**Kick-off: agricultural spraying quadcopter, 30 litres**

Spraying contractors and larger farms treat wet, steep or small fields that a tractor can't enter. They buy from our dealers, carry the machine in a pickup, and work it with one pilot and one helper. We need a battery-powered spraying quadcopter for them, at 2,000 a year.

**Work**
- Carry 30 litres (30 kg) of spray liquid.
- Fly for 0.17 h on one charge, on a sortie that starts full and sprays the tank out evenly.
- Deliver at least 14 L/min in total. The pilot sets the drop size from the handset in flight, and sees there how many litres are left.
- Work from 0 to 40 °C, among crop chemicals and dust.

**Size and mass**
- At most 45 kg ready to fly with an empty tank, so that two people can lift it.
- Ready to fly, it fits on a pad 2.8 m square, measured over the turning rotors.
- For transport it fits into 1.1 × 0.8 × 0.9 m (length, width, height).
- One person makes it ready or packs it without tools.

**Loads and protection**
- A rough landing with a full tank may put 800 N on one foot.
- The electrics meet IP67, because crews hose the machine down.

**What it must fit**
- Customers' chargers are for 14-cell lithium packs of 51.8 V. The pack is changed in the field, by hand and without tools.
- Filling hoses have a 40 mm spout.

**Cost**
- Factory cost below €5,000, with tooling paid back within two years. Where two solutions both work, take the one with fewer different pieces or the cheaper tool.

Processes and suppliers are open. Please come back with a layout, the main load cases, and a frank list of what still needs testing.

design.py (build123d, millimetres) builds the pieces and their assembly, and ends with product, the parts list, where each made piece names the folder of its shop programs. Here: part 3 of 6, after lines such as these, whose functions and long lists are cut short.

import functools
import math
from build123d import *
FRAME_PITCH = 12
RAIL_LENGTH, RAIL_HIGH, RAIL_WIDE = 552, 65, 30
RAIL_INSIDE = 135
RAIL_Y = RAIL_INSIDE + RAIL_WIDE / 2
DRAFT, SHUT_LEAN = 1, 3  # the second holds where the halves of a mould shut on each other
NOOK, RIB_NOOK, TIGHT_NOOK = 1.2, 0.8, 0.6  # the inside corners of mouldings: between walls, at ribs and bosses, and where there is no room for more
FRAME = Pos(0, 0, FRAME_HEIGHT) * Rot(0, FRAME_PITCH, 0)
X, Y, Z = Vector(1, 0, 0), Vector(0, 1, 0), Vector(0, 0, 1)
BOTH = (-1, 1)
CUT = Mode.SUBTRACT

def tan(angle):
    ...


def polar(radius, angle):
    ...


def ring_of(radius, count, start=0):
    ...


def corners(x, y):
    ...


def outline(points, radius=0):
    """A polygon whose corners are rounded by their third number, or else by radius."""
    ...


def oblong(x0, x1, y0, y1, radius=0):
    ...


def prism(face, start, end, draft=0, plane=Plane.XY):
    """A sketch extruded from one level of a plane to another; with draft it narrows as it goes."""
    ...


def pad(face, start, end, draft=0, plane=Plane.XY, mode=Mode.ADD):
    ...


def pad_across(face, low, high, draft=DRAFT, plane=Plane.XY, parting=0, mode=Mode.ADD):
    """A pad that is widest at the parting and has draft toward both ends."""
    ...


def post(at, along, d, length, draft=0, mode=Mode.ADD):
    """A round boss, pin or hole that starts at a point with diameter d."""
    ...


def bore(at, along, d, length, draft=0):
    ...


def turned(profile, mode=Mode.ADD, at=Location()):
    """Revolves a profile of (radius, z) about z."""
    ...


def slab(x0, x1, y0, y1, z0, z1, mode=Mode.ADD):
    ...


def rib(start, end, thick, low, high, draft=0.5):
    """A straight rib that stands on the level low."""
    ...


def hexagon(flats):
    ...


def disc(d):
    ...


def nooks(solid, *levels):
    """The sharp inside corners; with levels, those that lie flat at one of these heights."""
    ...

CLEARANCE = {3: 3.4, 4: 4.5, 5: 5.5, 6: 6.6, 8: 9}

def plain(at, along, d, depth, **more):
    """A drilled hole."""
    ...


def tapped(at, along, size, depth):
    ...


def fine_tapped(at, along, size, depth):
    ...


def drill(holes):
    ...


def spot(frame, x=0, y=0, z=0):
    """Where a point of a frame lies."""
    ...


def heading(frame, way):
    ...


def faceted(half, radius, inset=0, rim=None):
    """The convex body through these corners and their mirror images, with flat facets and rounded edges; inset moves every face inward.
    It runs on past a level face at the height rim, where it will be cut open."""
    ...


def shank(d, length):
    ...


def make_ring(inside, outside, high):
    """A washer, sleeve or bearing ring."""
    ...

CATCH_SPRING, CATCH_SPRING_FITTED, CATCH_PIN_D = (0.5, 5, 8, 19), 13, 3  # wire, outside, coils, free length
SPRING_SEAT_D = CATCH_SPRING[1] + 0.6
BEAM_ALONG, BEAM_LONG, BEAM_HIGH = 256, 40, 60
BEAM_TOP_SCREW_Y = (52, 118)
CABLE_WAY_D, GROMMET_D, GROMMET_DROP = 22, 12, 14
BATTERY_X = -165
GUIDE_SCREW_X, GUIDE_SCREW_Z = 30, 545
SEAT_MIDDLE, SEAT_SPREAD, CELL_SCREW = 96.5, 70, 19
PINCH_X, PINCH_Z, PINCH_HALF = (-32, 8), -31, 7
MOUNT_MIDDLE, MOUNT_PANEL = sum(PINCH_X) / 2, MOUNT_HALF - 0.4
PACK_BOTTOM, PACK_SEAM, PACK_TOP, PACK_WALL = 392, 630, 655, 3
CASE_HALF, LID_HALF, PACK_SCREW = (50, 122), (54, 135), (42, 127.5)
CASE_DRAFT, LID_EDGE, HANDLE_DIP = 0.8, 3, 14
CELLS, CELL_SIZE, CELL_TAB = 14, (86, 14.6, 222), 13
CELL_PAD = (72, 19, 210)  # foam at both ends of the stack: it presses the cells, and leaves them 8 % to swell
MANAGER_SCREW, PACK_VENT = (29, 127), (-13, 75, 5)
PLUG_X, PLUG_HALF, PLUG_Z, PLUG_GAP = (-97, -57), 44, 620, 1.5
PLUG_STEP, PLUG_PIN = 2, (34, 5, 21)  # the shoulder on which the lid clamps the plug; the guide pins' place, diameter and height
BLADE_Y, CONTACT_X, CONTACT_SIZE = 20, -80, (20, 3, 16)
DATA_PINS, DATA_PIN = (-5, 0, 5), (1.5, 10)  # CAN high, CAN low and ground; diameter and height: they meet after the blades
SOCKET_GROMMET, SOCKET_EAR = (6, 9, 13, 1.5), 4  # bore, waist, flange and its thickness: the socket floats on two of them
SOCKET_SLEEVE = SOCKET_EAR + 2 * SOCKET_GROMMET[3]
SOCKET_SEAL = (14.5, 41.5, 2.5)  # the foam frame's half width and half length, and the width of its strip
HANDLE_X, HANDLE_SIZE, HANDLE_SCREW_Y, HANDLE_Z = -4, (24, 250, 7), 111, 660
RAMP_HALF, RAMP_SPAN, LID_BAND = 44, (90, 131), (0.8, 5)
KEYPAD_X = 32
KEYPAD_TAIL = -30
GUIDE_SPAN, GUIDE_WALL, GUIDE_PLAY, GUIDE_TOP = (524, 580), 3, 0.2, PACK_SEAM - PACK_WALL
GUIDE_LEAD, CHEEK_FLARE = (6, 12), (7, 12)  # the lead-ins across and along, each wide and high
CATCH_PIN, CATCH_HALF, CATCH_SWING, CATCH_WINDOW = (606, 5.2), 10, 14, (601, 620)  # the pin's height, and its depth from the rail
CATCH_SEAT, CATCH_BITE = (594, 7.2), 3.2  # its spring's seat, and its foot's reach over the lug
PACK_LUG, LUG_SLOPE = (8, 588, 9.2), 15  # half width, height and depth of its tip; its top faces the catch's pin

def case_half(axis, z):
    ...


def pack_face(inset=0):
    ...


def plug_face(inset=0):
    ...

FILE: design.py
def battery_lid_body(inset):
    with BuildPart() as body:
        pad(pack_face(inset), PACK_SEAM, PACK_TOP - inset, 1.5)
        if inset:
            fillet(body.edges().group_by(Axis.Z)[-1], LID_EDGE - 1)
        else:
            chamfer(body.edges().group_by(Axis.Z)[-1], LID_EDGE)
            pad(pack_face(-LID_BAND[0]), PACK_SEAM, PACK_SEAM + LID_BAND[1], 1.5)
            fillet(nooks(body.part), TIGHT_NOOK)
        (wide, long, thick), foot = HANDLE_SIZE, PACK_TOP - 2 * PACK_WALL
        ramp = outline([(HANDLE_X + x, z) for x, z in ((-40, foot), (-21, HANDLE_Z + thick), (18, HANDLE_Z + thick), (62, foot))])
        for k in BOTH:  # a ramp round each end of the handle
            with BuildPart():
                pad(oblong(-RAMP_HALF + inset, RAMP_HALF + 14 - inset, *sorted((k * (RAMP_SPAN[0] + inset), k * (RAMP_SPAN[1] - inset)))), PACK_TOP - 1 - inset, HANDLE_Z + thick + 1, 8)
                pad(offset(ramp, -inset, kind=Kind.INTERSECTION, mode=Mode.PRIVATE).face() if inset else ramp, -long, long, plane=Plane.XZ, mode=Mode.INTERSECT)
        pad(oblong(HANDLE_X - wide / 2 - 0.4 - inset, HANDLE_X + wide / 2 + 0.4 + inset, -long / 2 - 0.4 - inset, long / 2 + 0.4 + inset), HANDLE_Z + thick, HANDLE_Z - inset, DRAFT, mode=CUT)
        pad(oblong(HANDLE_X - 38 - inset, HANDLE_X + 20 + inset, -88 - inset, 88 + inset, 8 + inset), PACK_TOP + 1 - inset, PACK_TOP - HANDLE_DIP - inset, 20, mode=CUT)
    return body.part

def make_battery_lid():
    with BuildPart() as room:
        add(battery_lid_body(PACK_WALL))
        fillet([edge for edge in creases(room.part, 45) if edge.center().Z > PACK_TOP - PACK_WALL + 1 and edge not in nooks(room.part)], NOOK)
        for x, y in corners(*PACK_SCREW):
            post((x, y, PACK_TOP - 1), -Z, 11.4, PACK_TOP - 1 - PACK_SEAM, DRAFT, CUT)
    with BuildPart() as lid:
        add(battery_lid_body(0))
        add(room.part, mode=CUT)
        for x, y in corners(*PACK_SCREW):
            bore((x, y, HANDLE_Z), -Z, 8, HANDLE_Z - PACK_SEAM - PACK_WALL, DRAFT)
            bore((x, y, PACK_SEAM), Z, 4, PACK_WALL)
        for k in BOTH:
            bore((HANDLE_X, k * HANDLE_SCREW_Y, HANDLE_Z), -Z, CLEARANCE[4], PACK_WALL)
        bore((KEYPAD_X, KEYPAD_TAIL, PACK_TOP), -Z, 5, PACK_WALL, DRAFT)
        bore((*PACK_VENT[:2], PACK_TOP - HANDLE_DIP), -Z, PACK_VENT[2], PACK_WALL, DRAFT)
        for x in (-90, -82, -74):
            rib((x, -28), (x, 28), 2.4, PACK_TOP, PACK_TOP + 2.5, 5)
        fillet([edge for edge in nooks(lid.part, PACK_TOP - HANDLE_DIP, PACK_TOP - PACK_WALL, PACK_TOP) if abs(edge.center().Y) < RAMP_SPAN[0] + 1], NOOK)
        fillet([edge for edge in nooks(lid.part, PACK_TOP) if abs(edge.center().Y) > RAMP_SPAN[1] - 1], 0.5)  # between each ramp and the chamfer
    return lid.part


def make_vent_patch():
    with BuildPart() as patch:
        post((0, 0, 0), -Z, PACK_VENT[2] + 7, 0.4)
    return patch.part


def handle_holes():
    return [tapped((0, k * HANDLE_SCREW_Y, 0), Z, 4, HANDLE_SIZE[2] + 2) for k in BOTH]


def make_battery_handle():
    wide, long, thick = HANDLE_SIZE
    with BuildPart() as handle:
        pad(oblong(-wide / 2, wide / 2, 0, thick, 1.5), -long / 2, long / 2, plane=Plane.XZ)
        drill(handle_holes())
    return handle.part


def make_cell_stack():
    """Pouch cells, bonded face to face, each with its two tabs."""
    wide, thick, high = CELL_SIZE
    with BuildPart() as stack:
        for y in ((n - (CELLS - 1) / 2) * thick for n in range(CELLS)):
            pad(oblong(-wide / 2, wide / 2, y - thick / 2, y + thick / 2, 3), 0, high)
            for k in BOTH:
                slab(k * 22 - 12, k * 22 + 12, y - 0.25, y + 0.25, high, high + CELL_TAB)
        pad(oblong(-wide / 2 - 0.1, wide / 2 + 0.1, 0, high + 2 * CELL_TAB, 2), -CELLS * thick, CELLS * thick, plane=Plane.XZ, mode=Mode.INTERSECT)  # the foil's folded lower corners
    return stack.part


def make_cell_pad():
    """At its free thickness; its back lies on y = 0."""
    wide, thick, high = CELL_PAD
    with BuildPart() as foam:
        slab(-wide / 2, wide / 2, 0, thick, 0, high)
    return foam.part


def make_battery_manager():
    """Its board is screwed to the case's flange, and its switch hangs between the rows of tabs."""
    x, y = MANAGER_SCREW
    with BuildPart() as unit:
        slab(-42, 42, -112, 112, 0, 2)
        slab(-x - 5, x + 5, -y - 4, y + 4, 0, 2)
        slab(-30, 30, -65, 65, 2, 5.5)
        slab(-8, 8, -90, 90, -10, 0)
        drill([plain((*at, 2), -Z, CLEARANCE[3], 2) for at in corners(x, y)])
    return unit.part


def make_keypad():
    with BuildPart() as keypad:
        pad(oblong(-9, 9, -40, 30, 2), 0, 0.8)
        post((0, 19, 0.8), Z, 12, 1.2)
        for y in range(-32, 8, 8):
            slab(-4, 4, y - 1, y + 1, 0.8, 1.3)
    return keypad.part


def contact(k, play=0):
    long, thick, _ = CONTACT_SIZE
    return oblong(CONTACT_X - long / 2 - play, CONTACT_X + long / 2 + play, k * BLADE_Y - thick / 2 - play, k * BLADE_Y + thick / 2 + play)


def make_battery_plug():
    y, d, high = PLUG_PIN
    with BuildPart() as plug:
        pad(plug_face(), PACK_SEAM, PACK_TOP - PACK_WALL)
        chamfer(plug.edges().group_by(Axis.Z)[-1], 1.5)
        pad(plug_face(PLUG_STEP), PLUG_Z, PACK_SEAM)
        for k in BOTH:
            pad(contact(k, 0.05), PLUG_Z, PLUG_Z + CONTACT_SIZE[2], mode=CUT)
            pad(contact(k, 1.5), PLUG_Z, PLUG_Z + 2, 36, mode=CUT)
        drill([plain((CONTACT_X, k * y, PLUG_Z), Z, d + 0.1, high, countersink=d + 4) for k in BOTH])
        drill([plain((CONTACT_X + x, 0, PLUG_Z), Z, DATA_PIN[0] + 0.1, DATA_PIN[1], countersink=3) for x in DATA_PINS])
    return plug.part


def make_battery_socket():
    """Its pins find the plug before its blades do."""
    own = Pos(-BATTERY_X, 0, 0) * FRAME * Pos(-BEAM_ALONG, 0, BEAM_HIGH / 2 + SOCKET_GROMMET[3])
    (y, d, high), top, ear = PLUG_PIN, PLUG_Z - PLUG_GAP, BEAM_TOP_SCREW_Y[0]
    with BuildPart() as socket:
        pad(oblong(PLUG_X[0], PLUG_X[1] - 6, -PLUG_HALF, PLUG_HALF, 3), 580, top)
        split(bisect_by=Plane(own))
        pad(oblong(-8, 8, -ear - 8, ear + 8, 6), 0, SOCKET_EAR, plane=Plane(own))
        drill([plain(spot(own, 0, k * ear, SOCKET_EAR), -heading(own, Z), SOCKET_GROMMET[1], SOCKET_EAR) for k in BOTH])
        for k in BOTH:
            pad(contact(k), top, top + CONTACT_SIZE[2] - 1.5)
            pad(contact(k), top + CONTACT_SIZE[2] - 1.5, top + CONTACT_SIZE[2], 30)
            turned([(0, 0), (d / 2, 0), (d / 2, high - 4), (0.7, high), (0, high)], at=Pos(CONTACT_X, k * y, top))
        for x in DATA_PINS:
            post((CONTACT_X + x, 0, top), Z, *DATA_PIN)
    return socket.part


def make_socket_seal():
    """A foam frame round the socket's blades and pins, as the plug presses it."""
    x, y, wide = SOCKET_SEAL
    with BuildPart() as seal:
        pad(oblong(-x, x, -y, y, 3), 0, PLUG_GAP)
        pad(oblong(wide - x, x - wide, wide - y, y - wide, 0.5), 0, PLUG_GAP, mode=CUT)
    return seal.part


def make_socket_grommet():
    (inside, waist, flange, thick), high = SOCKET_GROMMET, SOCKET_SLEEVE
    with BuildPart() as grommet:
        turned([(d / 2, z) for d, z in ((inside, 0), (flange, 0), (flange, thick), (waist, thick), (waist, high - thick), (flange, high - thick), (flange, high), (inside, high))])
    return grommet.part


def make_socket_sleeve():
    with BuildPart() as sleeve:
        add([make_ring(4.3, SOCKET_GROMMET[0], SOCKET_SLEEVE), Pos(0, 0, SOCKET_SLEEVE) * make_ring(4.3, SOCKET_GROMMET[2] - 1, 1)])
    return sleeve.part


def battery_guide_moulding():
    """It lies on the rail's inner face; y is the height, z points at the battery. Its faces follow the case's draft."""
    (low, high), top, (lead, lead_high), (flare, flare_high) = GUIDE_SPAN, GUIDE_TOP, GUIDE_LEAD, CHEEK_FLARE
    cheek = [(case_half(0, y) + GUIDE_PLAY / 2 + out, y) for y, out in ((low + 2, 0), (high - flare_high, 0), (high - 1, flare))]
    shape = [(cheek[0][0] + GUIDE_WALL + 0.4, low, 1), (cheek[1][0] + GUIDE_WALL + 0.6, cheek[1][1] - 1, 3), (cheek[2][0] + GUIDE_WALL + 1.6, high, 1), (24, high, 4), (20, top, 4)]
    face = outline([*shape, *((-x, y, r) for x, y, r in reversed(shape))])
    front = [(y, RAIL_INSIDE - case_half(1, y) - GUIDE_PLAY - back) for y, back in ((low, 0), (top - lead_high, 0), (top, lead))]
    deep, (seat, seat_depth) = front[0][1], CATCH_SEAT
    with BuildPart() as guide:
        pad(face, 0, deep, DRAFT)
        pad(offset(face, -GUIDE_WALL, mode=Mode.PRIVATE).face(), deep, GUIDE_WALL, DRAFT, mode=CUT)
        for k in BOTH:
            rib((k * (CATCH_HALF + 1.8), low + 1), (k * (CATCH_HALF + 1.8), top - 1), GUIDE_WALL, GUIDE_WALL, deep)
            bore((k * GUIDE_SCREW_X, GUIDE_SCREW_Z, 0), Z, CLEARANCE[4], GUIDE_WALL)
        pad(outline([(low, 0), *front, (top, 0)]), -70, 70, plane=Plane.YZ, mode=Mode.INTERSECT)
        slab(-CATCH_HALF, CATCH_HALF, top - lead_high, top, front[2][1], deep, CUT)
        for k in BOTH:
            pad(outline([(k * x, y) for x, y in (*cheek, *((x + GUIDE_WALL, y) for x, y in reversed(cheek)))]), GUIDE_WALL, deep + 20, 0.6)
        post((0, seat, 0), -Z, SPRING_SEAT_D + 5, CATCH_SPRING_FITTED - seat_depth + 2.5, 2)
        fillet(nooks(guide.part, 0, GUIDE_WALL), NOOK)
        pad(oblong(-CATCH_HALF - 0.3, CATCH_HALF + 0.3, PACK_LUG[1] - 3, top - GUIDE_WALL - 0.5), GUIDE_WALL, GUIDE_WALL + NOOK, -DRAFT, mode=CUT)  # the catch's floor stays flat
        bore((0, seat, GUIDE_WALL), -Z, SPRING_SEAT_D + 0.4, GUIDE_WALL + CATCH_SPRING_FITTED - seat_depth, 2)
        pad(oblong(-CATCH_HALF - 0.3, CATCH_HALF + 0.3, *CATCH_WINDOW), GUIDE_WALL, 0, DRAFT, mode=CUT)
    return guide.part


def guide_holes():
    return [plain((k * 22, *CATCH_PIN), -k * X, CATCH_PIN_D - 0.1, 16) for k in BOTH]


def make_battery_guide():
    with BuildPart() as guide:
        add(battery_guide_moulding())
        drill(guide_holes())
    return guide.part


def catch_section():
    """About its pin, as height and depth: a button in the guide's window, a heel behind the window's edge, and a strut that stands on the pack's lug.
    It is fitted in the left guide, so that one hand frees the pack and the other lifts it."""
    (z, depth), half = CATCH_PIN, SPRING_SEAT_D / 2
    wall, top, seat, floor = GUIDE_WALL - depth, CATCH_WINDOW[1] - z, CATCH_SEAT[0] - z, CATCH_SEAT[1] - depth
    foot = [(PACK_LUG[1] + 0.3 + bite * tan(LUG_SLOPE) - z, PACK_LUG[2] + bite - depth) for bite in (-0.3, CATCH_BITE)]
    toe = spot(Rot(0, 0, -CATCH_SWING), seat - 5, wall)  # it meets the guide's wall when the button is pressed
    button = [(top + 2.5, wall), (top - 0.8, wall), (top - 0.8, -depth, 0.8), (3, -depth, 0.8), (-2, -3.3, 2), (-4.2, -0.8, 1)]
    strut = [(seat + half + 0.6, floor - 1), (seat + half, floor - 1), (seat + half, floor), (seat - half, floor), (seat - half, floor - 0.4), (toe.X, toe.Y), *foot, (foot[1][0] + 1.5, foot[1][1], 1)]
    return [*button, *strut, (-2, 3.2, 3), (2.5, 3.2, 3), (top + 2.5, wall + 1.6, 0.5)]


def make_battery_catch():
    with BuildPart() as catch:
        pad(outline(catch_section()), -CATCH_HALF, CATCH_HALF, plane=Plane.YZ)
        bore((-CATCH_HALF, 0, 0), X, CATCH_PIN_D + 0.2, 2 * CATCH_HALF)
    return catch.part


# ---------------------------------------------------------------- tank
TANK_WALL, TANK_EDGE, TANK_NOOK, TANK_PARTING = 3, 7, 1.5, 604
KEEL_X, KEEL_Z, KEEL_SLOPE = 104, 535, 15.75  # the vee under the shoulders, which lies on the seats
CREST_GAP, CREST_LEAN = 2, 5  # each guide's room to its rail at the keel, and its lean below: the full tank bulges, and must rest on its load cells alone
FLANK_FOOT, FLANK_SLOPE = 108, 22  # the y from which a guide's flanks rise, and their angle
SUMP_TOP, SUMP_LOW, SUMP_BACK = (-86, 362), (55, 177), (135, 177)
SUMP_RISE = (216, 292)
PUMP_AT, SPOUT_X, SPOUT_LOW = (-45, 184), 14, 162  # the pumps lie level with the floor, which falls into a spout
NECK_X, NECK_SIZE, NECK_TOP, MOUTH_SIZE, MOUTH_CORNER = 130, (222, 100), 750, (176, 58), 12
COLLAR_SCREWS = [*((x, k * 37) for x in (-65, 0, 65) for k in BOTH), *((k * 96, 0) for k in BOTH)]
# the ticks for 2, 20, 22.5, 25 and 30 litres and for the brim, each as x and z
LEVEL_TICKS, TICK_SIZE = [(135, 274), (151, 552), (151, 575), (151, 597), (205, 640), (205, 724)], (16, 1.6, 0.5)


def upright(x, y, low, high):
    return [(x, y, low), (x, y, high)]


def shoulder(x):
    """The height of the shoulders' underside."""
    return KEEL_Z + (tan(KEEL_SLOPE + FRAME_PITCH) * (KEEL_X - x) if x < KEEL_X else tan(KEEL_SLOPE - FRAME_PITCH) * (x - KEEL_X))


def guide_flank(x, way, foot_low, crest_low, high=640):
    """The corners of one side of a guide, at its foot and at its leaning crest."""
    crest = [(RAIL_INSIDE - CREST_GAP - tan(CREST_LEAN) * (KEEL_Z - z), z) for z in (crest_low, high)]
    return [*upright(x, FLANK_FOOT, foot_low, high), *((x + way * tan(FLANK_SLOPE) * (y - FLANK_FOOT), y, z) for y, z in crest)]


# corners of the facets, at positive y
TANK_BACK = [*upright(-88, 106, 596, 660), *upright(-76, 124, 596, 655), *upright(14, 156, 596, 648), *upright(112, 160, 596, 668), (-70, 102, 698), (-64, 57, 707), (110, 124, 716), (108, 85, 728), (20, 60, 724), (132, 112, 701), (132, 76, 713)]
TANK_BELLY = [*(p for x, y, z in ((4, 162, 644), (97, 177, 675), (KEEL_X, 181, 675), (112, 186, 672), (184, 186, 620), (277, 154, 610)) for p in upright(x, y, shoulder(x), z)), (110, 121, 713), (275, 124, 670), (252, 86, 698), (108, 80, 724)]
TANK_SUMP = [*upright(SUMP_TOP[0], 98, SUMP_TOP[1], 640), *upright(-72, 114, 366, 640), *upright(200, 114, 305, 640), *upright(SUMP_RISE[0], 96, SUMP_RISE[1], 640), (SUMP_LOW[0], 42, SUMP_LOW[1]), (SUMP_BACK[0], 42, SUMP_BACK[1])]
TANK_PANEL = [*upright(-48, 108, 345, 630), *upright(-36, 122, 350, 630), *upright(92, 122, 331, 630), *upright(116, 108, 318, 630), (52, 66, 212), (76, 66, 212)]
TANK_SPOUT = [*upright(SPOUT_X, 43, 180, 260), *upright(84, 40, 184, 260), (SPOUT_X, 20, SPOUT_LOW), (50, 20, SPOUT_LOW), (50, 43, 180)]
TANK_GUIDE = [*guide_flank(88, 1, 448, 468), *guide_flank(146, -1, 436, 460)]  # it leads the tank in between the rails
TANK_PLINTH = [(-12, 44, 690), (8, 72, 690), (252, 72, 680), (262, 44, 680), (14, 38, 722), (28, 55, 722), (232, 55, 712), (244, 38, 712)]  # the neck rises from it, and the groove ends on it
TANK_GROOVE = [(-110, 38, 677), (80, 38, 730), (-110, 80, 730), (80, 80, 783)]


def tank_body(inset):
    long, wide = NECK_SIZE[0] / 2 - inset, NECK_SIZE[1] / 2 - inset
    with BuildPart() as neck:
        pad(oblong(NECK_X - long, NECK_X + long, -wide, wide, 24 - inset), 660, NECK_TOP - inset)
        fillet(neck.edges().group_by(Axis.Z)[-1], TANK_EDGE - 1 - inset)
    with BuildPart() as body:
        for half in (TANK_BACK, TANK_BELLY, TANK_SUMP, TANK_PANEL, TANK_GUIDE, TANK_SPOUT):
            add(faceted(half, TANK_EDGE, inset))
        add(faceted(TANK_GROOVE, 4, -inset), mode=CUT)
        add([faceted(TANK_PLINTH, TANK_EDGE, inset), neck.part])
    return body.part


PUMP_FRAME, PUMP_STAND = Pos(PUMP_AT[0], 0, PUMP_AT[1]), SPOUT_X - PUMP_AT[0]
OUTLET_D, OUTLET_SCREWS = 28, [(k * 15.5, z) for k in BOTH for z in (22, 40)]
METER_RUN = Vector(SUMP_RISE[0] - SUMP_BACK[0], 0, SUMP_RISE[1] - SUMP_BACK[1])
METER_FRAME = Plane(Vector(SUMP_BACK[0], 0, SUMP_BACK[1]) + METER_RUN * 0.58, x_dir=METER_RUN, z_dir=Y.cross(METER_RUN)).location
METER_SCREW, PROBE_X = 40, 40
OUTLET_HOLE, COLLAR_HOLE, METER_SLOT = 5.3, 6.5, 6.5  # the room over the inserts, whose distances scatter by 1.1 to 2.4 as the tank shrinks
POCKET_D, POCKET_DEEP, INSERT_LONG, INSERT_HEAD, INSERT_PROUD = 6, 11.5, 8, 8, 0.8  # knurled inserts, pressed hot into closed pockets


CELL_HIGH, SEAT_SIZE = 14, (44, 26)
SEAT_HIGH = spot(FRAME.inverse(), KEEL_X, 0, KEEL_Z).Z - RAIL_HIGH / 2 - CELL_HIGH + SEAT_SPREAD * tan(KEEL_SLOPE)
SEAT_FACE = Pos(0, 0, SEAT_HIGH) * Rot(0, -KEEL_SLOPE, 0)
PEG_D, PEG_HIGH, PEG_TAPER, PEG_PLAY = 16, 8, 15, 0.4  # each seat's peg stands in a dimple of the tank
SEAT_EAR, EAR_THICK = 35, 4.4  # a thumb screw through each rear seat's ear holds the tank down


def seat_frame(end, side):
    """On top of a load cell; x points away from the keel."""
    return FRAME * Pos(SEAT_MIDDLE + end * SEAT_SPREAD, side * RAIL_Y, RAIL_HIGH / 2 + CELL_HIGH) * Rot(0, 0, 180 if end < 0 else 0)


def peg(more=0):
    r, high = PEG_D / 2 + more * tan(45 - PEG_TAPER / 2), PEG_HIGH + more + 5
    return Solid.make_cone(r + high * tan(PEG_TAPER), r, high, Plane.XY.offset(SEAT_HIGH - 5))


def dimples(inset):
    return [seat_frame(end, side) * peg(PEG_PLAY + inset) for end in BOTH for side in BOTH]


def insert_places():
    """On the tank's skin, with z outward: for the seats, the manifold, the flow meter and the lid's collar."""
    seats = [seat_frame(1, side) * SEAT_FACE * Pos(SEAT_EAR, 0, 0) * Rot(180, 0, 0) for side in BOTH]
    spout = [PUMP_FRAME * Plane((PUMP_STAND, y, z), x_dir=Z, z_dir=-X).location for y, z in OUTLET_SCREWS]
    return [*seats, *spout, *(METER_FRAME * Pos(0, k * METER_SCREW, 0) for k in BOTH), *(Pos(NECK_X + x, y, NECK_TOP) for x, y in COLLAR_SCREWS)]


def pockets():
    """Each is formed by a pin with a round end, which the powder covers evenly."""
    r = POCKET_D / 2
    with BuildPart() as pin:
        turned([(0, 1), (r, 1), (r, -POCKET_DEEP, r - 0.5), (0, -POCKET_DEEP)])
    return [place * pin.part for place in insert_places()]


def insert_bosses():
    """The wall closes over each pocket, so that no screw hole reaches the liquid."""
    r, deep = POCKET_D / 2 + TANK_WALL, POCKET_DEEP + TANK_WALL
    with BuildPart() as boss:
        turned([(0, 0), (r + 1.2, 0), (r + 1.2, 0.1 - TANK_WALL), (r, -TANK_WALL - 1), (r, -deep, r - 0.5), (0, -deep)])
    return [place * boss.part for place in insert_places()]


def tank_holes():
    return [plain(spot(PUMP_FRAME, PUMP_STAND), X, OUTLET_D, TANK_WALL + 2), plain(spot(METER_FRAME, PROBE_X), -heading(METER_FRAME, Z), GROMMET_D, TANK_WALL + 2)]


def mouth(more=0):
    return oblong(-MOUTH_SIZE[0] / 2 - more, MOUTH_SIZE[0] / 2 + more, -MOUTH_SIZE[1] / 2 - more, MOUTH_SIZE[1] / 2 + more, MOUTH_CORNER + more)


def creases(solid, angle):
    """The edges at which two faces meet at more than an angle."""
    normals = {}
    for face in solid.faces():
        for edge in filter(lambda edge: edge.length > 0.01, face.edges()):
            normals.setdefault(edge, []).append(face.normal_at(edge @ 0.5))
    return [edge for edge, ways in normals.items() if ways[0].get_angle(ways[-1]) > angle]


def tank_form(inset):
    """Its inside corners are rounded, so that the powder lies evenly round them."""
    with BuildPart() as form:
        add(tank_body(inset))
        fillet([edge for edge in creases(form.part, 62) if edge.center().Z < 660], TANK_NOOK + inset)
        if inset:
            fillet([edge for edge in creases(form.part, 62) if edge.center().Z > 660 and edge.center().X > 0], inset)
    return form.part


def ticks(form, more=0):
    long, wide, deep = TICK_SIZE
    spots = [hit for x, z in LEVEL_TICKS for hit in form.find_intersection_points(Axis((x, 0, z), Y))]
    return [prism(oblong(-long / 2 - more, long / 2 + more, -wide / 2 - more, wide / 2 + more), 0.1, -deep, 40, Plane(at, x_dir=Z.cross(way), z_dir=way)) for at, way in spots]


def tank_room():
    with BuildPart() as room:
        add(tank_form(TANK_WALL))
        add([*dimples(TANK_WALL), *insert_bosses(), *ticks(room.part, 1.2)], mode=CUT)
    return room.part


def tank_outside():
    with BuildPart() as outside:
        add(tank_form(0))
        add([*dimples(0), *ticks(outside.part)], mode=CUT)
    return outside.part


def make_tank():
    with BuildPart() as tank:
        add(tank_outside())
        add([tank_room(), *pockets()], mode=CUT)
        pad(Pos(NECK_X, 0, 0) * mouth(), NECK_TOP, NECK_TOP - TANK_WALL - 1, mode=CUT)
        drill(tank_holes())
    return tank.part


def load_cell_holes():
    return [tapped((0, 0, CELL_HIGH), -Z, 5, 9)]


def make_load_cell():
    with BuildPart() as cell:
        pad(oblong(-CELL_SCREW - 6, CELL_SCREW + 6, -13, 13, 6), 0, 4)
        turned([(0, 4), (13, 4), (13, CELL_HIGH - 2), (8, CELL_HIGH - 2), (8, CELL_HIGH), (0, CELL_HIGH)])
        drill(load_cell_holes() + [plain((k * CELL_SCREW, 0, 4), -Z, CLEARANCE[4], 4) for k in BOTH])
    return cell.part


def make_tank_seat():
    """Its face rises toward +x, where its ear lies against the face of an insert."""
    long, wide, face = SEAT_SIZE[0] / 2, SEAT_SIZE[1] / 2, Plane(SEAT_FACE)
    ear = spot(SEAT_FACE, SEAT_EAR, 0, -INSERT_PROUD - EAR_THICK / 2)
    with BuildPart() as room:
        pad(oblong(3 - long, long - 3, 3 - wide, wide - 3, 2), 0, 35, DRAFT)
        split(bisect_by=face.offset(-3), keep=Keep.BOTTOM)
        post((0, 0, 35), -Z, 16.5, 35, DRAFT, CUT)
    with BuildPart() as seat:
        with BuildPart():
            pad(oblong(long - 6, ear.X + 9, -wide + 2, wide - 2, 5), 35, 0, DRAFT)
            pad(oblong(0, 60, -wide, wide), -INSERT_PROUD, -INSERT_PROUD - EAR_THICK, plane=face, mode=Mode.INTERSECT)
        pad(oblong(-long, long, -wide, wide, 5), 35, 0, DRAFT)
        split(bisect_by=face, keep=Keep.BOTTOM)
        add(peg())
        add(room.part, mode=CUT)
        bore((0, 0, 35), -Z, 10.8, 31, DRAFT)
        bore((0, 0, 0), Z, CLEARANCE[5], 4)
        bore((ear.X, 0, 0), Z, 6, 35)
    return seat.part


def make_thumb_screw():
    with BuildPart() as screw:
        turned([*shank(4, 12), (2, 0), (4.5, 0), (4.5, 6), (8, 6), (8, 9.5), (0, 9.5)])
        for x, y in ring_of(8.2, 20):
            bore((x, y, 6), Z, 1.4, 3.5)
    return screw.part


# ---------------------------------------------------------------- lid
# x is measured from the neck's middle.
LID_SIZE, LID_CORNER, LID_WALL = (240, 120), 30, 2.5
GASKET_THICK, GASKET_FITTED, GASKET_WIDE, GASKET_HOLE = 3, 2, 16, 9.5  # closed-cell foam
LID_SEAL_THICK, LID_SEAL_FITTED, LID_SEAL_INSETS = 6, 4, (3.4, 13.4)  # soft closed-cell EPDM foam, ASTM D1056 2A1, 14 to 35 kPa at 25 %
COLLAR_INSET, SEAL_RIB = 3.1, (5.2, 7.5)  # the lid's skirt lies round the collar, and a rib inside it presses the outer half of the foam
SKIRT_ENDS = (96, 118)  # between these the skirt runs out, to clear the hinge and the latch
COLLAR_LOW, COLLAR_TOP, LID_TOP, LID_DIP = 742, NECK_TOP + GASKET_FITTED + 2.5, 771, 6
LID_PIN, LID_PIN_D = (126, 751), 3
LID_LUGS, LUG_WIDE, LUG_PLAY, LATCH_HALF = (-19.5, -6.5, 6.5, 19.5), 4, 0.3, 35
COLLAR_LUGS = [k * LID_LUGS[-1] + j * (LUG_WIDE + LUG_PLAY) for k in BOTH for j in BOTH]  # a fork round each outer lug of the lid
LUG_TAIL = (10, 5.4)  # ahead of the pin and below it: it stops the open lid on the collar
FILLER_D, FILLER_TOP = 52, 775
CAP_PIN, CAP_LUG, CAP_ACROSS, CAP_TOP = (51, 778), 9, 90, 784
LID_LOW, LID_LEDGE = COLLAR_TOP + LID_SEAL_FITTED, 4
LEDGE_LEAD = 1.6  # the bevel on which the latch rides up
LATCH_LIP, LIP_BEHIND = 0.8, 2.6  # the hook's lip drops in behind the ledge's bead, and must press the lid down so far to pass it
VENT_D, VENT_Z = 6, CAP_TOP - 2
LID_OPEN, LATCH_OPEN, CAP_OPEN = 115.7, 208.9, 216
LID_PRESSED = -0.2  # degrees into its seal, at which the latch's lip passes


def lid_face(inset=0):
    return oblong(inset - LID_SIZE[0] / 2, LID_SIZE[0] / 2 - inset, inset - LID_SIZE[1] / 2, LID_SIZE[1] / 2 - inset, LID_CORNER - inset)


def make_lid_gasket():
    with BuildPart() as gasket:
        pad(mouth(GASKET_WIDE), 0, GASKET_THICK)
        pad(mouth(), 0, GASKET_THICK, mode=CUT)
        for x, y in COLLAR_SCREWS:
            bore((x, y, 0), Z, GASKET_HOLE, GASKET_THICK)
    return gasket.part


def make_lid_seal():
    """It is stretched round the collar's rib."""
    with BuildPart() as seal:
        pad(lid_face(LID_SEAL_INSETS[0]), 0, LID_SEAL_THICK)
        pad(lid_face(LID_SEAL_INSETS[1]), 0, LID_SEAL_THICK, mode=CUT)
    return seal.part


def lid_collar_moulding():
    pin, z = LID_PIN
    with BuildPart() as collar:
        pad(lid_face(COLLAR_INSET), COLLAR_LOW, COLLAR_TOP, DRAFT)
        for k, y in (*((-1, y) for y in COLLAR_LUGS), *((1, j * (LATCH_HALF + LUG_PLAY + LUG_WIDE / 2)) for j in BOTH)):
            pad(oblong(*sorted((k * (LID_SIZE[0] / 2 - COLLAR_INSET - 4), k * (pin + 4.5))), y - LUG_WIDE / 2, y + LUG_WIDE / 2, 1), COLLAR_LOW, COLLAR_TOP, 0.6)
        pad(lid_face(LID_SEAL_INSETS[1] - 0.4), COLLAR_TOP, COLLAR_TOP + 2.5)
        pad(lid_face(LID_SEAL_INSETS[1] + 1.6), COLLAR_TOP, COLLAR_TOP + 2.5, mode=CUT)
        pad(lid_face(COLLAR_INSET + LID_WALL), COLLAR_LOW, NECK_TOP + GASKET_FITTED, DRAFT, mode=CUT)
        pad(mouth(), COLLAR_TOP, COLLAR_LOW, DRAFT, mode=CUT)
        for x, y in COLLAR_SCREWS:
            post((x, y, NECK_TOP + INSERT_PROUD), Z, GASKET_HOLE - 0.2, GASKET_FITTED)
            bore((x, y, COLLAR_TOP), -Z, COLLAR_HOLE, COLLAR_TOP - NECK_TOP)
    return collar.part


def collar_holes():
    return [plain((k * LID_PIN[0], j * reach, LID_PIN[1]), -j * Y, LID_PIN_D - 0.1, deep) for k, reach, deep in ((-1, COLLAR_LUGS[-1] + LUG_WIDE / 2, 15), (1, LATCH_HALF + LUG_PLAY + LUG_WIDE, 6)) for j in BOTH]


def make_lid_collar():
    with BuildPart() as collar:
        add(lid_collar_moulding())
        drill(collar_holes())
    return collar.part


def lid_body(inset):
    top = LID_TOP - inset
    with BuildPart() as body:
        pad(lid_face(inset), COLLAR_LOW, top, DRAFT)
        chamfer(body.edges().group_by(Axis.Z)[-1], 2.5 - 0.5 * inset)
        pad(lid_face(19 - inset), top, top - LID_DIP, 15, mode=CUT)
        pad(oblong(inset - 88, 88 - inset, inset - 20, 20 - inset, 6 - inset), top - LID_DIP, top - 2, 15)
        for k in BOTH:
            pad(oblong(-24 - inset, 24 + inset, *sorted((k * (LID_SIZE[1] / 2 - 4.5 - inset), k * 70)), 3), LID_TOP, top - 7, 10, mode=CUT)
        post((0, 0, top - LID_DIP), Z, FILLER_D + 2 * LID_WALL + 0.6 - 2 * inset, FILLER_TOP - LID_TOP + LID_DIP + 2 * inset, DRAFT)
    return body.part


def skirt_line(reach):
    """The lid's lower edge, as x and z."""
    half = [(SKIRT_ENDS[0], COLLAR_LOW), (SKIRT_ENDS[1], LID_LOW), (reach, LID_LOW)]
    return [*((-x, z) for x, z in reversed(half)), *half]


def lid_moulding():
    """Its skirt makes each long side a beam 29 deep, and centres it on the collar."""
    (pin, z), (long, wide) = LID_PIN, LID_SIZE
    with BuildPart() as seal_rib:
        pad(lid_face(SEAL_RIB[0]), LID_TOP, LID_LOW, 0.6)
        pad(lid_face(SEAL_RIB[1] - 0.1), LID_LOW, LID_TOP, 0.6, mode=CUT)
        pad(lid_face().cut(lid_face(SEAL_RIB[1] + 3)).face(), LID_TOP - LID_WALL, LID_TOP)
        fillet(nooks(seal_rib.part), RIB_NOOK)
    with BuildPart() as lid:
        add(lid_body(0))
        pad(outline([*skirt_line(long), (long, CAP_TOP), (-long, CAP_TOP)]), -wide, wide, plane=Plane.XZ, mode=Mode.INTERSECT)
        for y in LID_LUGS:
            with BuildPart():
                pad_across(oblong(-pin - LUG_TAIL[0], 2.5 - LID_SIZE[0] / 2, y - LUG_WIDE / 2, y + LUG_WIDE / 2, 1), z - LUG_TAIL[1], LID_TOP, 0.6, parting=LID_LOW)
                pad(outline([(-pin - LUG_TAIL[0] - 1, z - LUG_TAIL[1]), (-pin + 2, z - LUG_TAIL[1]), (-pin + 5, z - 2), (-pin + 5, LID_LOW), (-pin + 10, LID_LOW), (-pin + 10, LID_TOP - 1), (-pin + 6, LID_TOP - 1), (-pin - LUG_TAIL[0] - 1, LID_LOW)]), -30, 30, plane=Plane.XZ, mode=Mode.INTERSECT)
        for k in BOTH:
            pad(oblong(k * (CAP_LUG + 2) - 1.8, k * (CAP_LUG + 2) + 1.8, CAP_PIN[0] - 4.5, CAP_PIN[0] + 4.5, 1), LID_TOP - 1, CAP_PIN[1] + 4.5, 0.6)
        with BuildPart():
            root, tip, top = LID_SIZE[0] / 2 - 3, pin + LEDGE_LEAD, LID_LOW + LID_LEDGE
            pad(oblong(root, tip, 6 - LATCH_HALF, LATCH_HALF - 6, 1), LID_LOW, top, DRAFT)
            pad(outline([(root, LID_LOW), (tip, LID_LOW), (tip, top - LEDGE_LEAD), (pin, top), (pin - 0.8, top), (pin - LIP_BEHIND + 0.6, top - 1.5), (root, top - 1.5)]), -LATCH_HALF, LATCH_HALF, plane=Plane.XZ, mode=Mode.INTERSECT)
        add(lid_body(LID_WALL).cut(seal_rib.part), mode=CUT)
        fillet([edge for edge in nooks(lid.part) if abs(edge.center().X) < long / 2 - 12 and abs(edge.center().Y) < wide / 2 - 16], NOOK)
        fillet([edge for edge in nooks(lid.part) if edge.length > 30 and (abs(edge.center().Y) > wide / 2 - 4 or root < edge.center().X < long / 2)], RIB_NOOK)
    return lid.part


def lid_holes():
    hinge = [plain((-LID_PIN[0], k * (LID_LUGS[-1] + LUG_WIDE / 2), LID_PIN[1]), -k * Y, LID_PIN_D + 0.2, LID_LUGS[-1]) for k in BOTH]
    return [*hinge, plain((-CAP_LUG - 3.8, *CAP_PIN), X, LID_PIN_D - 0.1, 2 * CAP_LUG + 10)]


def make_lid():
    with BuildPart() as lid:
        add(lid_moulding())
        drill(lid_holes())
    return lid.part


def latch_section():
    """About its pin: a knuckle, a hook whose ramp draws the lid's ledge down and holds it straight above the pin, and a finger tab over the lid, whose weight keeps it shut."""
    hook, top = LID_LOW + LID_LEDGE - LID_PIN[1], LID_TOP - LID_PIN[1] + 0.6
    lip = math.sqrt((hook - LATCH_LIP) ** 2 - LIP_BEHIND ** 2)
    tab = [(3.6, top + 2.2, 2.5), (-9, top + 2.2, 0.8), (-9, top, 0.8), (LEDGE_LEAD, top, 1), (LEDGE_LEAD, hook + 3.6, 1)]
    return [(-3.6, -3.6, 3.4), (3.6, -3.6, 3.4), *tab, (-5.2, hook + 3.6, 0.5), (-5.2, hook + 2.4, 0.5), (-LIP_BEHIND - 0.3, lip), (-LIP_BEHIND + 0.2, lip), (-1, hook), (LEDGE_LEAD, hook), (LEDGE_LEAD, 3.6), (-3.6, 3.6, 3.4)]


def make_lid_latch():
    with BuildPart() as latch:
        pad(outline(latch_section()), -LATCH_HALF, LATCH_HALF, plane=Plane.XZ)
        bore((0, -LATCH_HALF, 0), Y, LID_PIN_D + 0.2, 2 * LATCH_HALF)
    return latch.part


def cap_pin_core():
    return Solid.make_cylinder(LID_PIN_D / 2 + 0.05, 80, Plane((-CAP_LUG, *CAP_PIN), z_dir=X))


def make_filler_cap():
    y, z = CAP_PIN
    face = outline(ring_of(CAP_ACROSS / 2, 6, 30), 9)
    with BuildPart() as cap:
        pad(face, FILLER_TOP, CAP_TOP, 8)
        pad(offset(face, -5.5, mode=Mode.PRIVATE).face(), CAP_TOP, CAP_TOP - 2, 20, mode=CUT)
        pad(offset(face, -3.2, mode=Mode.PRIVATE).face(), FILLER_TOP, CAP_TOP - 5, 8, mode=CUT)
        turned([(FILLER_D / 2 + 0.6, CAP_TOP - 4), (FILLER_D / 2 + 0.6, FILLER_TOP - 2), (FILLER_D / 2 - 0.8, FILLER_TOP - 4), (FILLER_D / 2 - 2.2, FILLER_TOP - 4), (FILLER_D / 2 - 2.6, CAP_TOP - 4)])
        pad(outline([(CAP_ACROSS / 2 - 5, z - 3), (y + 3.6, z - 3, 2.8), (y + 3.6, z + 3.6, 3.4), (CAP_ACROSS / 2 - 5, z + 3.6)]), -CAP_LUG, CAP_LUG, plane=Plane.YZ)
        rib((-20, -17), (20, -17), 2, CAP_TOP - 2, CAP_TOP - 0.8, 15)
        bore((0, 0, CAP_TOP), -Z, VENT_D, 6)
        add(cap_pin_core(), mode=CUT)
    return cap.part


def make_vent_valve():
    """A duckbill that lets air in as the tank empties; its lip lies on z = 0."""
    r = VENT_D / 2
    with BuildPart() as valve:
        turned([(2, 0.8), (r, 0.8), (r + 0.7, 0), (r + 0.15, 0), (r + 0.15, -3), (r + 2, -3), (r + 2, -4), (r, -4), (1, -13), (0.3, -13), (2, -4)])
    return valve.part


def make_fill_screen():
    with BuildPart() as screen:
        pad(mouth(3), 0, 1.5)
        pad(mouth(-1), 0, -55, 4)
        pad(mouth(-2), 1.5, -54, 4, mode=CUT)
        add([Solid.make_box(2, 34, 3, Plane((x, -17, -56))) for x in range(-71, 72, 10)], mode=CUT)
    return screen.part


# ---------------------------------------------------------------- pumps
# In the manifold x points at the tank and y lies along the pumps. In a pump z points inward from the motor's face.
MANIFOLD_HALF, MANIFOLD_HIGH, SPIGOT_END, SPIGOT_D, SPIGOT_PITCH = 25, 24, 44, 32, 1.5
MANIFOLD_FOOT, MANIFOLD_HEEL = (-18, 45), (16, -13)  # the foot's lower and upper edge, and where its two heels bear on the tank
INLET_D, WAY_D, SPIGOT_THREAD = 24, 18, 16.5
PUMP_FACE, PUMP_MOTOR, PUMP_FLANGE = 84, (52, 69), 4
VOLUTE_D, VOLUTE_DEEP, PUMP_SCREW_R, PUMP_PORT_Z = 33, 20, 22.5, 12
SMALL_SHAFT, SHAFT_FLAT, PUMP_SHAFT_END, HUB_CAP = 6, 0.5, 8, 2.5
PORT_THREAD, PUMP_PORT_END = 10, 36  # M10 x 1
O_RING_SEAT, SNAP_WIRE = (27.4, 2.7), 2  # O-ring 24 x 2 and snap ring DIN 7993 A 24
HOSE_D = 10
OUTLET_SPIGOT, OUTLET_FLANGE, FOOT_THICK = (23, 12), 2, 4.4
FILTER_END, FILTER_SEAT, FILTER_FLANGE = 40, 16, 2  # the strainer's mouth and seat along x
MANIFOLD_SOLE = PUMP_STAND - OUTLET_FLANGE

def manifold_cores():
    """For the two pumps, the strainer and the feed. The feed widens toward the tank, so that air bubbles out and the pumps flood."""
    def socket(way, end, floor):
        seat = Solid.make_cylinder(O_RING_SEAT[0] / 2, 65, Plane(way * (end - O_RING_SEAT[1]), z_dir=way))
        return seat.fuse(Solid.make_cone(INLET_D / 2 - 0.02, INLET_D / 2 + 90 * tan(0.55), 90, Plane(way * floor, z_dir=way)))

    chamber = socket(-X, FILTER_END, -FILTER_SEAT)
    sides = [socket(k * Y, SPIGOT_END, MANIFOLD_HALF - 1).fuse(Solid.make_cone(WAY_D / 2, WAY_D / 2 + MANIFOLD_HALF * tan(0.6), MANIFOLD_HALF, Plane((0, 0, 0), z_dir=k * Y))).cut(chamber) for k in BOTH]
    feed = Solid.make_cone(WAY_D / 2 - 0.7, WAY_D / 2 - 0.7 + 110 * tan(0.55), 110, Plane((FILTER_SEAT, 0, 0), z_dir=X))
    pins = [Solid.make_cylinder(OUTLET_HOLE / 2, 20, Plane((MANIFOLD_SOLE - FOOT_THICK - 0.5, y, z), z_dir=X)) for y, z in OUTLET_SCREWS]
    return [*sides, chamber, feed.fuse(*pins)]


def foot_face(z):
    """The drafted face on which the screws' heads bear."""
    return MANIFOLD_SOLE - FOOT_THICK + (z - OUTLET_SCREWS[0][1]) * tan(0.6)


def make_manifold():
    """It is also the strainer's housing, and with the strainer out the tank's drain. Its spigot is pushed into the tank's grommet, and its foot hangs on four inserts."""
    foot, front, (low, high) = MANIFOLD_SOLE, SPIGOT_END - MANIFOLD_HALF - FILTER_END, MANIFOLD_FOOT
    side = outline([(front, 17, 2), (0, MANIFOLD_HIGH, 6), (foot - 34, MANIFOLD_HIGH), (foot - 8, high), (foot, high), (foot, low), (foot - 12, low), (0, -MANIFOLD_HIGH, 6), (front, -17, 2)])
    d, long = OUTLET_SPIGOT
    with BuildPart() as manifold:
        with BuildPart():
            pad_across(oblong(front, foot + 3, -MANIFOLD_HALF, MANIFOLD_HALF, 2), -high, high, 0.6)
            pad(side, -30, 30, plane=Plane.XZ, mode=Mode.INTERSECT)
            for k in BOTH:
                pad(oblong(front + 4, foot_face(high + 1), 4 - MANIFOLD_HALF, MANIFOLD_HALF - 4, 1.5), k * (high + 1), k * 1.5, 0.6, mode=CUT)
        for k in BOTH:
            post((foot, k * MANIFOLD_HEEL[0], MANIFOLD_HEEL[1]), X, 4, OUTLET_FLANGE)
        post((0, -MANIFOLD_HALF + 1, 0), Y, WAY_D + 7, 2 * MANIFOLD_HALF - 2)
        for k in BOTH:
            post((0, k * (MANIFOLD_HALF - 4), 0), k * Y, SPIGOT_D, SPIGOT_END - MANIFOLD_HALF + 4)
        post((-FILTER_END, 0, 0), X, SPIGOT_D, FILTER_END + FILTER_SEAT + 3)
        post((0, 0, 0), X, WAY_D + 6, foot - 1)
        turned([(0, 0), (d / 2 + 0.12, 0), (d / 2, long - 2), (d / 2 - 1, long), (0, long)], at=Plane.YZ.offset(foot).location)
        for y, z in OUTLET_SCREWS:
            post((foot, y, z), X, 9, OUTLET_FLANGE - INSERT_PROUD)
        add(manifold_cores(), mode=CUT)
        pocketed = [edge for edge in nooks(manifold.part) if front + 2 < edge.center().X < foot - 2 and abs(edge.center().Y) < MANIFOLD_HALF - 4]
        fillet([edge for edge in pocketed if (edge.length > 30 if edge.geom_type == GeomType.LINE else 10 < edge.length < 60)], RIB_NOOK)
        fillet([edge for edge in nooks(manifold.part) if edge.geom_type == GeomType.ELLIPSE and edge.length > 20], NOOK)  # the three threaded spigots
        fillet([edge for edge in nooks(manifold.part) if edge.center().X > foot - 1 and edge.length > math.pi * d], RIB_NOOK)
    return manifold.part


def make_outlet_grommet():
    """The tank's wall reaches down from z = 0; the spigot presses it into the hole."""
    r, inside, wall = OUTLET_D / 2, OUTLET_SPIGOT[0] / 2 - 0.4, TANK_WALL
    with BuildPart() as grommet:
        turned([(inside, OUTLET_FLANGE, 0.8), (r + 3, OUTLET_FLANGE, 0.8), (r + 3, 0), (r, 0), (r, -wall), (r + 0.7, -wall), (r - 1, -wall - 4), (inside, -wall - 4)])
    return grommet.part


def make_strainer():
    """A thimble of mesh on a plug, drawn out from outside once its union nut is off. The liquid enters its open end; two grooves in that end's collar let air past the wet mesh."""
    long, r = FILTER_END + FILTER_SEAT - 0.3, INLET_D / 2
    with BuildPart() as strainer:
        turned([(0, -FILTER_FLANGE), (r + 2.7, -FILTER_FLANGE), (r + 2.7, 0), (r + 0.2, 0), (r + 0.2, 8), (r - 2, 10), (r - 2, long - 4), (r - 0.1, long - 3), (r - 0.1, long), (r - 3.5, long), (r - 3.5, 11), (0, 11)])
        pad(oblong(-2, 2, -r + 1, r - 1, 1.5), -FILTER_FLANGE, -FILTER_FLANGE - 9, 3)
        for z in (14, 32):
            add([Solid.make_box(2 * r, 9, 16, Plane((-r, -4.5, z))).rotate(Axis.Z, turn) for turn in (0, 90)], mode=CUT)
        for k in BOTH:
            slab(*sorted((k * (r - 0.7), k * r)), -1, 1, long - 4, long, CUT)
            slab(*sorted((k * (r - 4), k * r)), -1, 1, long - 0.4, long, CUT)
    return strainer.part


NUT_LONG, NUT_FLANGE, NUT_RELIEF = 20, 3, (32.3, 3.15)


def union_nut_moulding():
    with BuildPart() as nut:
        post((0, 0, 0), Z, SPIGOT_D + 8, NUT_LONG, DRAFT)
        for x, y in ring_of(1, 12):
            rib((19 * x, 19 * y), (26 * x, 26 * y), 3.4, 0, NUT_LONG - 2, DRAFT)
        bore((0, 0, 0), Z, SPIGOT_D - 2, NUT_LONG - NUT_FLANGE, DRAFT)
        bore((0, 0, NUT_LONG), -Z, INLET_D + 0.8, NUT_FLANGE)
    return nut.part


def make_union_nut():
    """Its flange bears on the snap ring, and draws the pump's inlet into the manifold's taper."""
    with BuildPart() as nut:
        add(union_nut_moulding())
        bore((0, 0, 0), Z, SPIGOT_D, NUT_LONG - NUT_FLANGE)
        bore((0, 0, NUT_LONG - NUT_FLANGE), -Z, *NUT_RELIEF)
    return nut.part


def pump_port_core():
    return Solid.make_cone(4, 4 + 60 * tan(0.55), 60, Plane((VOLUTE_D / 2 - 3, 0, PUMP_PORT_Z), z_dir=X))


def pump_head_moulding():
    r, roof, end = VOLUTE_D / 2, VOLUTE_DEEP + 3, PUMP_FACE - MANIFOLD_HALF + 1
    with BuildPart() as head:
        turned([(0, 0), (PUMP_MOTOR[0] / 2, 0), (PUMP_MOTOR[0] / 2 - 0.1, PUMP_FLANGE), (r + 2.8, PUMP_FLANGE), (r + 2.4, roof, 2), (INLET_D / 2 + 0.38, roof), (INLET_D / 2 + 0.02, end - 0.5), (INLET_D / 2 - 0.5, end), (0, end)])
        with BuildPart():
            post((0, 0, PUMP_PORT_Z), X, PORT_THREAD + 6.6, PUMP_PORT_END, 0.6)
        turned([(0, 0), (r, 0), (r - 0.3, VOLUTE_DEEP), (WAY_D / 2 + 0.3, VOLUTE_DEEP), (WAY_D / 2 - 0.1, end), (0, end)], CUT)
        for x, y in ring_of(PUMP_SCREW_R, 3, 60):
            bore((x, y, 0), Z, CLEARANCE[3], PUMP_FLANGE)
        add(pump_port_core(), mode=CUT)
    return head.part


def pump_head_holes():
    return [fine_tapped((PUMP_PORT_END, 0, PUMP_PORT_Z), -X, PORT_THREAD, 12)]


SNAP_Z = PUMP_FACE - SPIGOT_END - SNAP_WIRE / 2


def make_pump_head():
    groove = (INLET_D - SNAP_WIRE) / 2
    with BuildPart() as head:
        add(pump_head_moulding())
        turned([(r, SNAP_Z + k * SNAP_WIRE / 2) for r, k in ((groove, -1), (INLET_D, -1), (INLET_D, 1), (groove, 1))], CUT)
        drill(pump_head_holes())
    return head.part


def make_snap_ring():
    with BuildPart() as ring:
        Torus(INLET_D / 2, SNAP_WIRE / 2)
        slab(0, INLET_D, -1.5, 1.5, -SNAP_WIRE, SNAP_WIRE, CUT)
    return ring.part


def make_hose_fitting():
    """A straight push-in fitting; its sealing face lies on z = 0."""
    with BuildPart() as fitting:
        turned([(0, -10), (PORT_THREAD / 2, -10), (PORT_THREAD / 2, 0), (8, 0), (8, 16), (9, 16), (9, 18), (0, 18)])
        pad(hexagon(17), 1, 8)
        bore((0, 0, -10), Z, 7, 28)
        bore((0, 0, 18), -Z, HOSE_D, PUSHED_IN)
    return fitting.part


def flatted(d, play=0):
    """A motor shaft's section, with its flat."""
    return disc(d + play).cut(oblong(d / 2 - SHAFT_FLAT + play / 2, d, -d, d)).face()


def make_impeller():
    with BuildPart() as impeller:
        post((0, 0, 1), Z, VOLUTE_D - 2, 2.5, DRAFT)
        post((0, 0, 3.5), Z, SMALL_SHAFT + 5, PUMP_SHAFT_END + HUB_CAP - 3.5, DRAFT)
        for k in range(6):
            rib(polar(7.5, 60 * k), polar(VOLUTE_D / 2 - 1.6, 60 * k), 2, 3.5, VOLUTE_DEEP - 1.5)
        pad(flatted(SMALL_SHAFT, 0.1), 1, PUMP_SHAFT_END, mode=CUT)
        bore((0, 0, PUMP_SHAFT_END), Z, CLEARANCE[3], HUB_CAP)
    return impeller.part


def pump_motor_holes():
    return [tapped((x, y, 0), -Z, 3, 7) for x, y in ring_of(PUMP_SCREW_R, 3, 60)]


def make_sealed_motor(d, long, holes):
    """The case of a sealed brushless motor, with its windings, bearings and lip seal; its face lies on z = 0."""
    r = SMALL_SHAFT / 2 + 0.03
    with BuildPart() as case:
        turned([(r, 0), (d / 2, 0), (d / 2, -long, 2), (0, -long), (0, 3 - long), (r, 3 - long), (r, 9 - long), (d / 4 + 0.5, 9 - long), (d / 4 + 0.5, -11), (r, -11)])
        drill(holes)
    return case.part


def shaft_end_holes(out):
    return [tapped((0, 0, out), -Z, 3, 7)]


def make_motor_rotor(d, long, out):
    shaft, shoulder = SMALL_SHAFT, max(out - 10, 0.5)
    with BuildPart() as rotor:
        turned([(0, 3.1 - long), (shaft / 2, 3.1 - long), (shaft / 2, 9.1 - long), (d / 4, 9.1 - long), (d / 4, -11.1), (shaft / 2, -11.1), (shaft / 2, shoulder), (0, shoulder)])
        pad(flatted(shaft), shoulder, out)
        drill(shaft_end_holes(out))
    return rotor.part


def make_pump_motor():
    with BuildPart() as motor:
        add(make_sealed_motor(*PUMP_MOTOR, pump_motor_holes()))
        turned([(16.9, 0), (18.9, 0), (18.9, -1.15), (16.9, -1.15)], CUT)
    return motor.part


METER_HIGH, METER_PORT, METER_OUTLET, ELBOW_Y = 32, (14, 24), (12, 46), 160  # the meter is low enough to pass the rear beam as the tank is lifted
PUSHED_IN = 14  # a tube in a push-in port
OUTLET_TUBE = ELBOW_Y - 6 - METER_OUTLET[1] + PUSHED_IN


def make_flow_meter():
    """Two channels: each comes in at -x and leaves at the side."""
    (y, z), (x, out) = METER_PORT, METER_OUTLET
    with BuildPart() as meter:
        pad(oblong(-22, 22, -32, 32, 5), 0, METER_HIGH)
        pad(oblong(-7, 7, -METER_SCREW - 6, METER_SCREW + 6, 5), 0, 3)
        for k in BOTH:
            post((-22, k * y, z), -X, 15, 10)
            post((x, k * 32, z), k * Y, 15, out - 32)
            bore((-32, k * y, z), X, HOSE_D, 32 + x + 6)
            bore((x, k * out, z), -k * Y, HOSE_D - 2, out - y)
            bore((x, k * out, z), -k * Y, HOSE_D, PUSHED_IN)
            pad(Pos(0, k * METER_SCREW, 0) * oblong(-CLEARANCE[4] / 2, CLEARANCE[4] / 2, -METER_SLOT / 2, METER_SLOT / 2, CLEARANCE[4] / 2), 0, 3, mode=CUT)
    return meter.part


def insert_holes():
    return [tapped((0, 0, INSERT_PROUD), -Z, 4, INSERT_LONG + INSERT_PROUD)]


def make_tank_insert():
    """Its two opposed knurls, 0.4 over the pocket, melt into the wall: for good they hold 2 N m and 650 N, against a locking patch's 0.9 N m."""
    r, head = POCKET_D / 2, INSERT_HEAD / 2
    with BuildPart() as insert:
        turned([(0, INSERT_PROUD), (head, INSERT_PROUD), (head, 0), (r, 0), (r, 0.5 - INSERT_LONG), (r - 0.5, -INSERT_LONG), (0, -INSERT_LONG)])
        drill(insert_holes())
    return insert.part


def make_level_probe():
    """It is pushed through a grommet, and its barb catches behind it."""
    with BuildPart() as probe:
        turned([(0, 12), (4, 12), (4, 6), (9, 6), (9, 2), (4.2, 2), (4.2, -TANK_WALL - 3), (4.7, -TANK_WALL - 3), (3.5, -18, 3), (0, -18)])
    return probe.part


ELBOW_LEG, ELBOW_TAIL, ELBOW_FACE = 20, 32, 9.5


def make_elbow(stem=0):
    """A push-in elbow whose legs point along -x and +z; with stem, the first leg ends in a thread of that diameter."""
    with BuildPart() as elbow:
        post((0, 0, -7), Z, 15, ELBOW_LEG + 3)
        turned([(0, ELBOW_LEG - 4), (6.5, ELBOW_LEG - 4), (6.5, ELBOW_LEG - 2.5), (9, ELBOW_LEG - 2.5), (9, ELBOW_LEG, 0.8), (0, ELBOW_LEG)])
        post((0, 0, 0), -X, 14, ELBOW_FACE if stem else ELBOW_TAIL)
        if stem:
            pad(hexagon(stem + 4), -ELBOW_FACE, 4 - ELBOW_FACE, plane=Plane.YZ)
            post((0, 0, 0), -X, stem, ELBOW_LEG)
        bore((0, 0, -3), Z, HOSE_D, ELBOW_LEG + 3)
        bore((0, 0, 0), -X, min(stem - 3, HOSE_D) if stem else HOSE_D, ELBOW_TAIL)
    return elbow.part


def make_check_valve():
    with BuildPart() as valve:
        turned([(HOSE_D / 2, -20), (7.5, -20), (7.5, -14), (11, -6), (11, 10), (7.5, 13), (7.5, 20), (HOSE_D / 2, 20)])
        for x, y in ring_of(1, 8):
            rib((10 * x, 10 * y), (12.5 * x, 12.5 * y), 2.4, -6, 9)
    return valve.part


PLUG_D, PLUG_GRIP = 15, 9.5  # its barrel, and how far the barrel's middle lies from the plug's
P_CLIP_NYLON_D = 15  # diameter of the cable or bundle that it holds
P_CLIP_NYLON_W = 12  # width of the band
P_CLIP_NYLON_T = 1.4  # thickness of the band
P_CLIP_NYLON_BEND = 1  # inner radius of the upper leg's bend
P_CLIP_NYLON_HOLE = 5.3  # screw hole
P_CLIP_NYLON_HX = 15.5  # from the cable's axis to the screw
P_CLIP_NYLON_END = 21.5  # from the cable's axis to the legs' end
CLIP_LOOP, CLIP_LEGS = PLUG_D / 2 + P_CLIP_NYLON_T, 2 * P_CLIP_NYLON_T + 0.2


def make_cable_plug():
    r = PLUG_D / 2
    with BuildPart() as plug:
        turned([(2.5, -22), (4.5, -22), (r, -16), (r, -3), (8.5, -3), (8.5, 9), (7, 9), (7, 14), (4.5, 22), (2.5, 22)])
    return plug.part


def make_p_clip_nylon_band():
    r, b = P_CLIP_NYLON_D / 2 + P_CLIP_NYLON_T / 2, P_CLIP_NYLON_BEND + P_CLIP_NYLON_T / 2  # to the middle of the band: the loop, the upper leg's bend
    zl, zu = r + P_CLIP_NYLON_T / 2, 1.5 * P_CLIP_NYLON_T + 0.2
    fall = math.asin((zl - zu - b) / (r + b))
    xb = (r + b) * math.cos(fall)
    deg = math.degrees(fall)
    with BuildPart() as band:
        with BuildLine(Plane.XZ) as path:
            Line((P_CLIP_NYLON_END, P_CLIP_NYLON_T / 2), (0, P_CLIP_NYLON_T / 2))
            CenterArc((0, zl), r, -90, -270 - deg)
            CenterArc((xb, zu + b), b, 180 - deg, 90 + deg)
            Line((xb, zu), (P_CLIP_NYLON_END, zu))
        with BuildSketch(Plane(origin=(P_CLIP_NYLON_END, 0, P_CLIP_NYLON_T / 2), x_dir=(0, 1, 0), z_dir=(-1, 0, 0))):
            Rectangle(P_CLIP_NYLON_W, P_CLIP_NYLON_T)
        sweep(path=path.line)
        with Locations((P_CLIP_NYLON_HX, 0)):
            Cylinder(P_CLIP_NYLON_HOLE / 2, 10, mode=Mode.SUBTRACT)
        fillet(band.edges().filter_by(Axis.Z).group_by(Axis.X)[-1], 0.4 * P_CLIP_NYLON_W)  # the legs' rounded ends
    return band.part


# ---------------------------------------------------------------- nozzle
NOZZLE_PIVOT, NOZZLE_TILT, NOZZLE_STOWED = (MOUNT_MIDDLE, -74), 16, 90
STOP_LUG, STOP_LUG_HIGH, STOP_LUG_HALF, NUT_SUNK = (7.5, 12.3), 4.5, 30, 5
CHEEK_R, CHEEK_WALL, CHEEK_DEEP, CHEEK_AT = 22, 3.5, 14, PINCH_HALF + 0.4
CHEEK_SLEEVE = (5.3, 8, 3.7)
STALK_LONG, STALK_D, STALK_WALL, STALK_SKIRT = 138, 39, 2.5, 11
BARREL_D, BARREL_LONG, BARREL_FLOOR, BARREL_WALL, BARREL_PORT = 56, 74, 38, 2.4, (47.5, 34)
BARREL_SCREWS, SCALLOP_D, SCALLOP_FLOOR = ring_of(23.5, 4, 45), 7, 3
NOZZLE_MOTOR, NOZZLE_SCREW_R = (36, 36), 14
NOZZLE_RING, NOZZLE_RING_SEAT = (9, 1.5), (12.2, 1.15)  # O-ring 9 x 1.5 under the motor's face keeps the liquid out of the motor's cup
WEEP_X, WEEP_D = -21.5, 3  # the cup drains on the low side of its floor
FEED_BORE, FEED_END, DISC_HUB = 17, -80.5, 15  # the liquid leaves a tube round the shaft by an even ring gap round the disc's hub
SHROUD_D, SHROUD_TOP = 80, -65
DISC_D, DISC_Z = 76, -BARREL_LONG - 12
NOZZLE_SHAFT_END = -DISC_Z - BARREL_FLOOR - HUB_CAP
STALK_AXIS = Rot(-90, 0, 0)
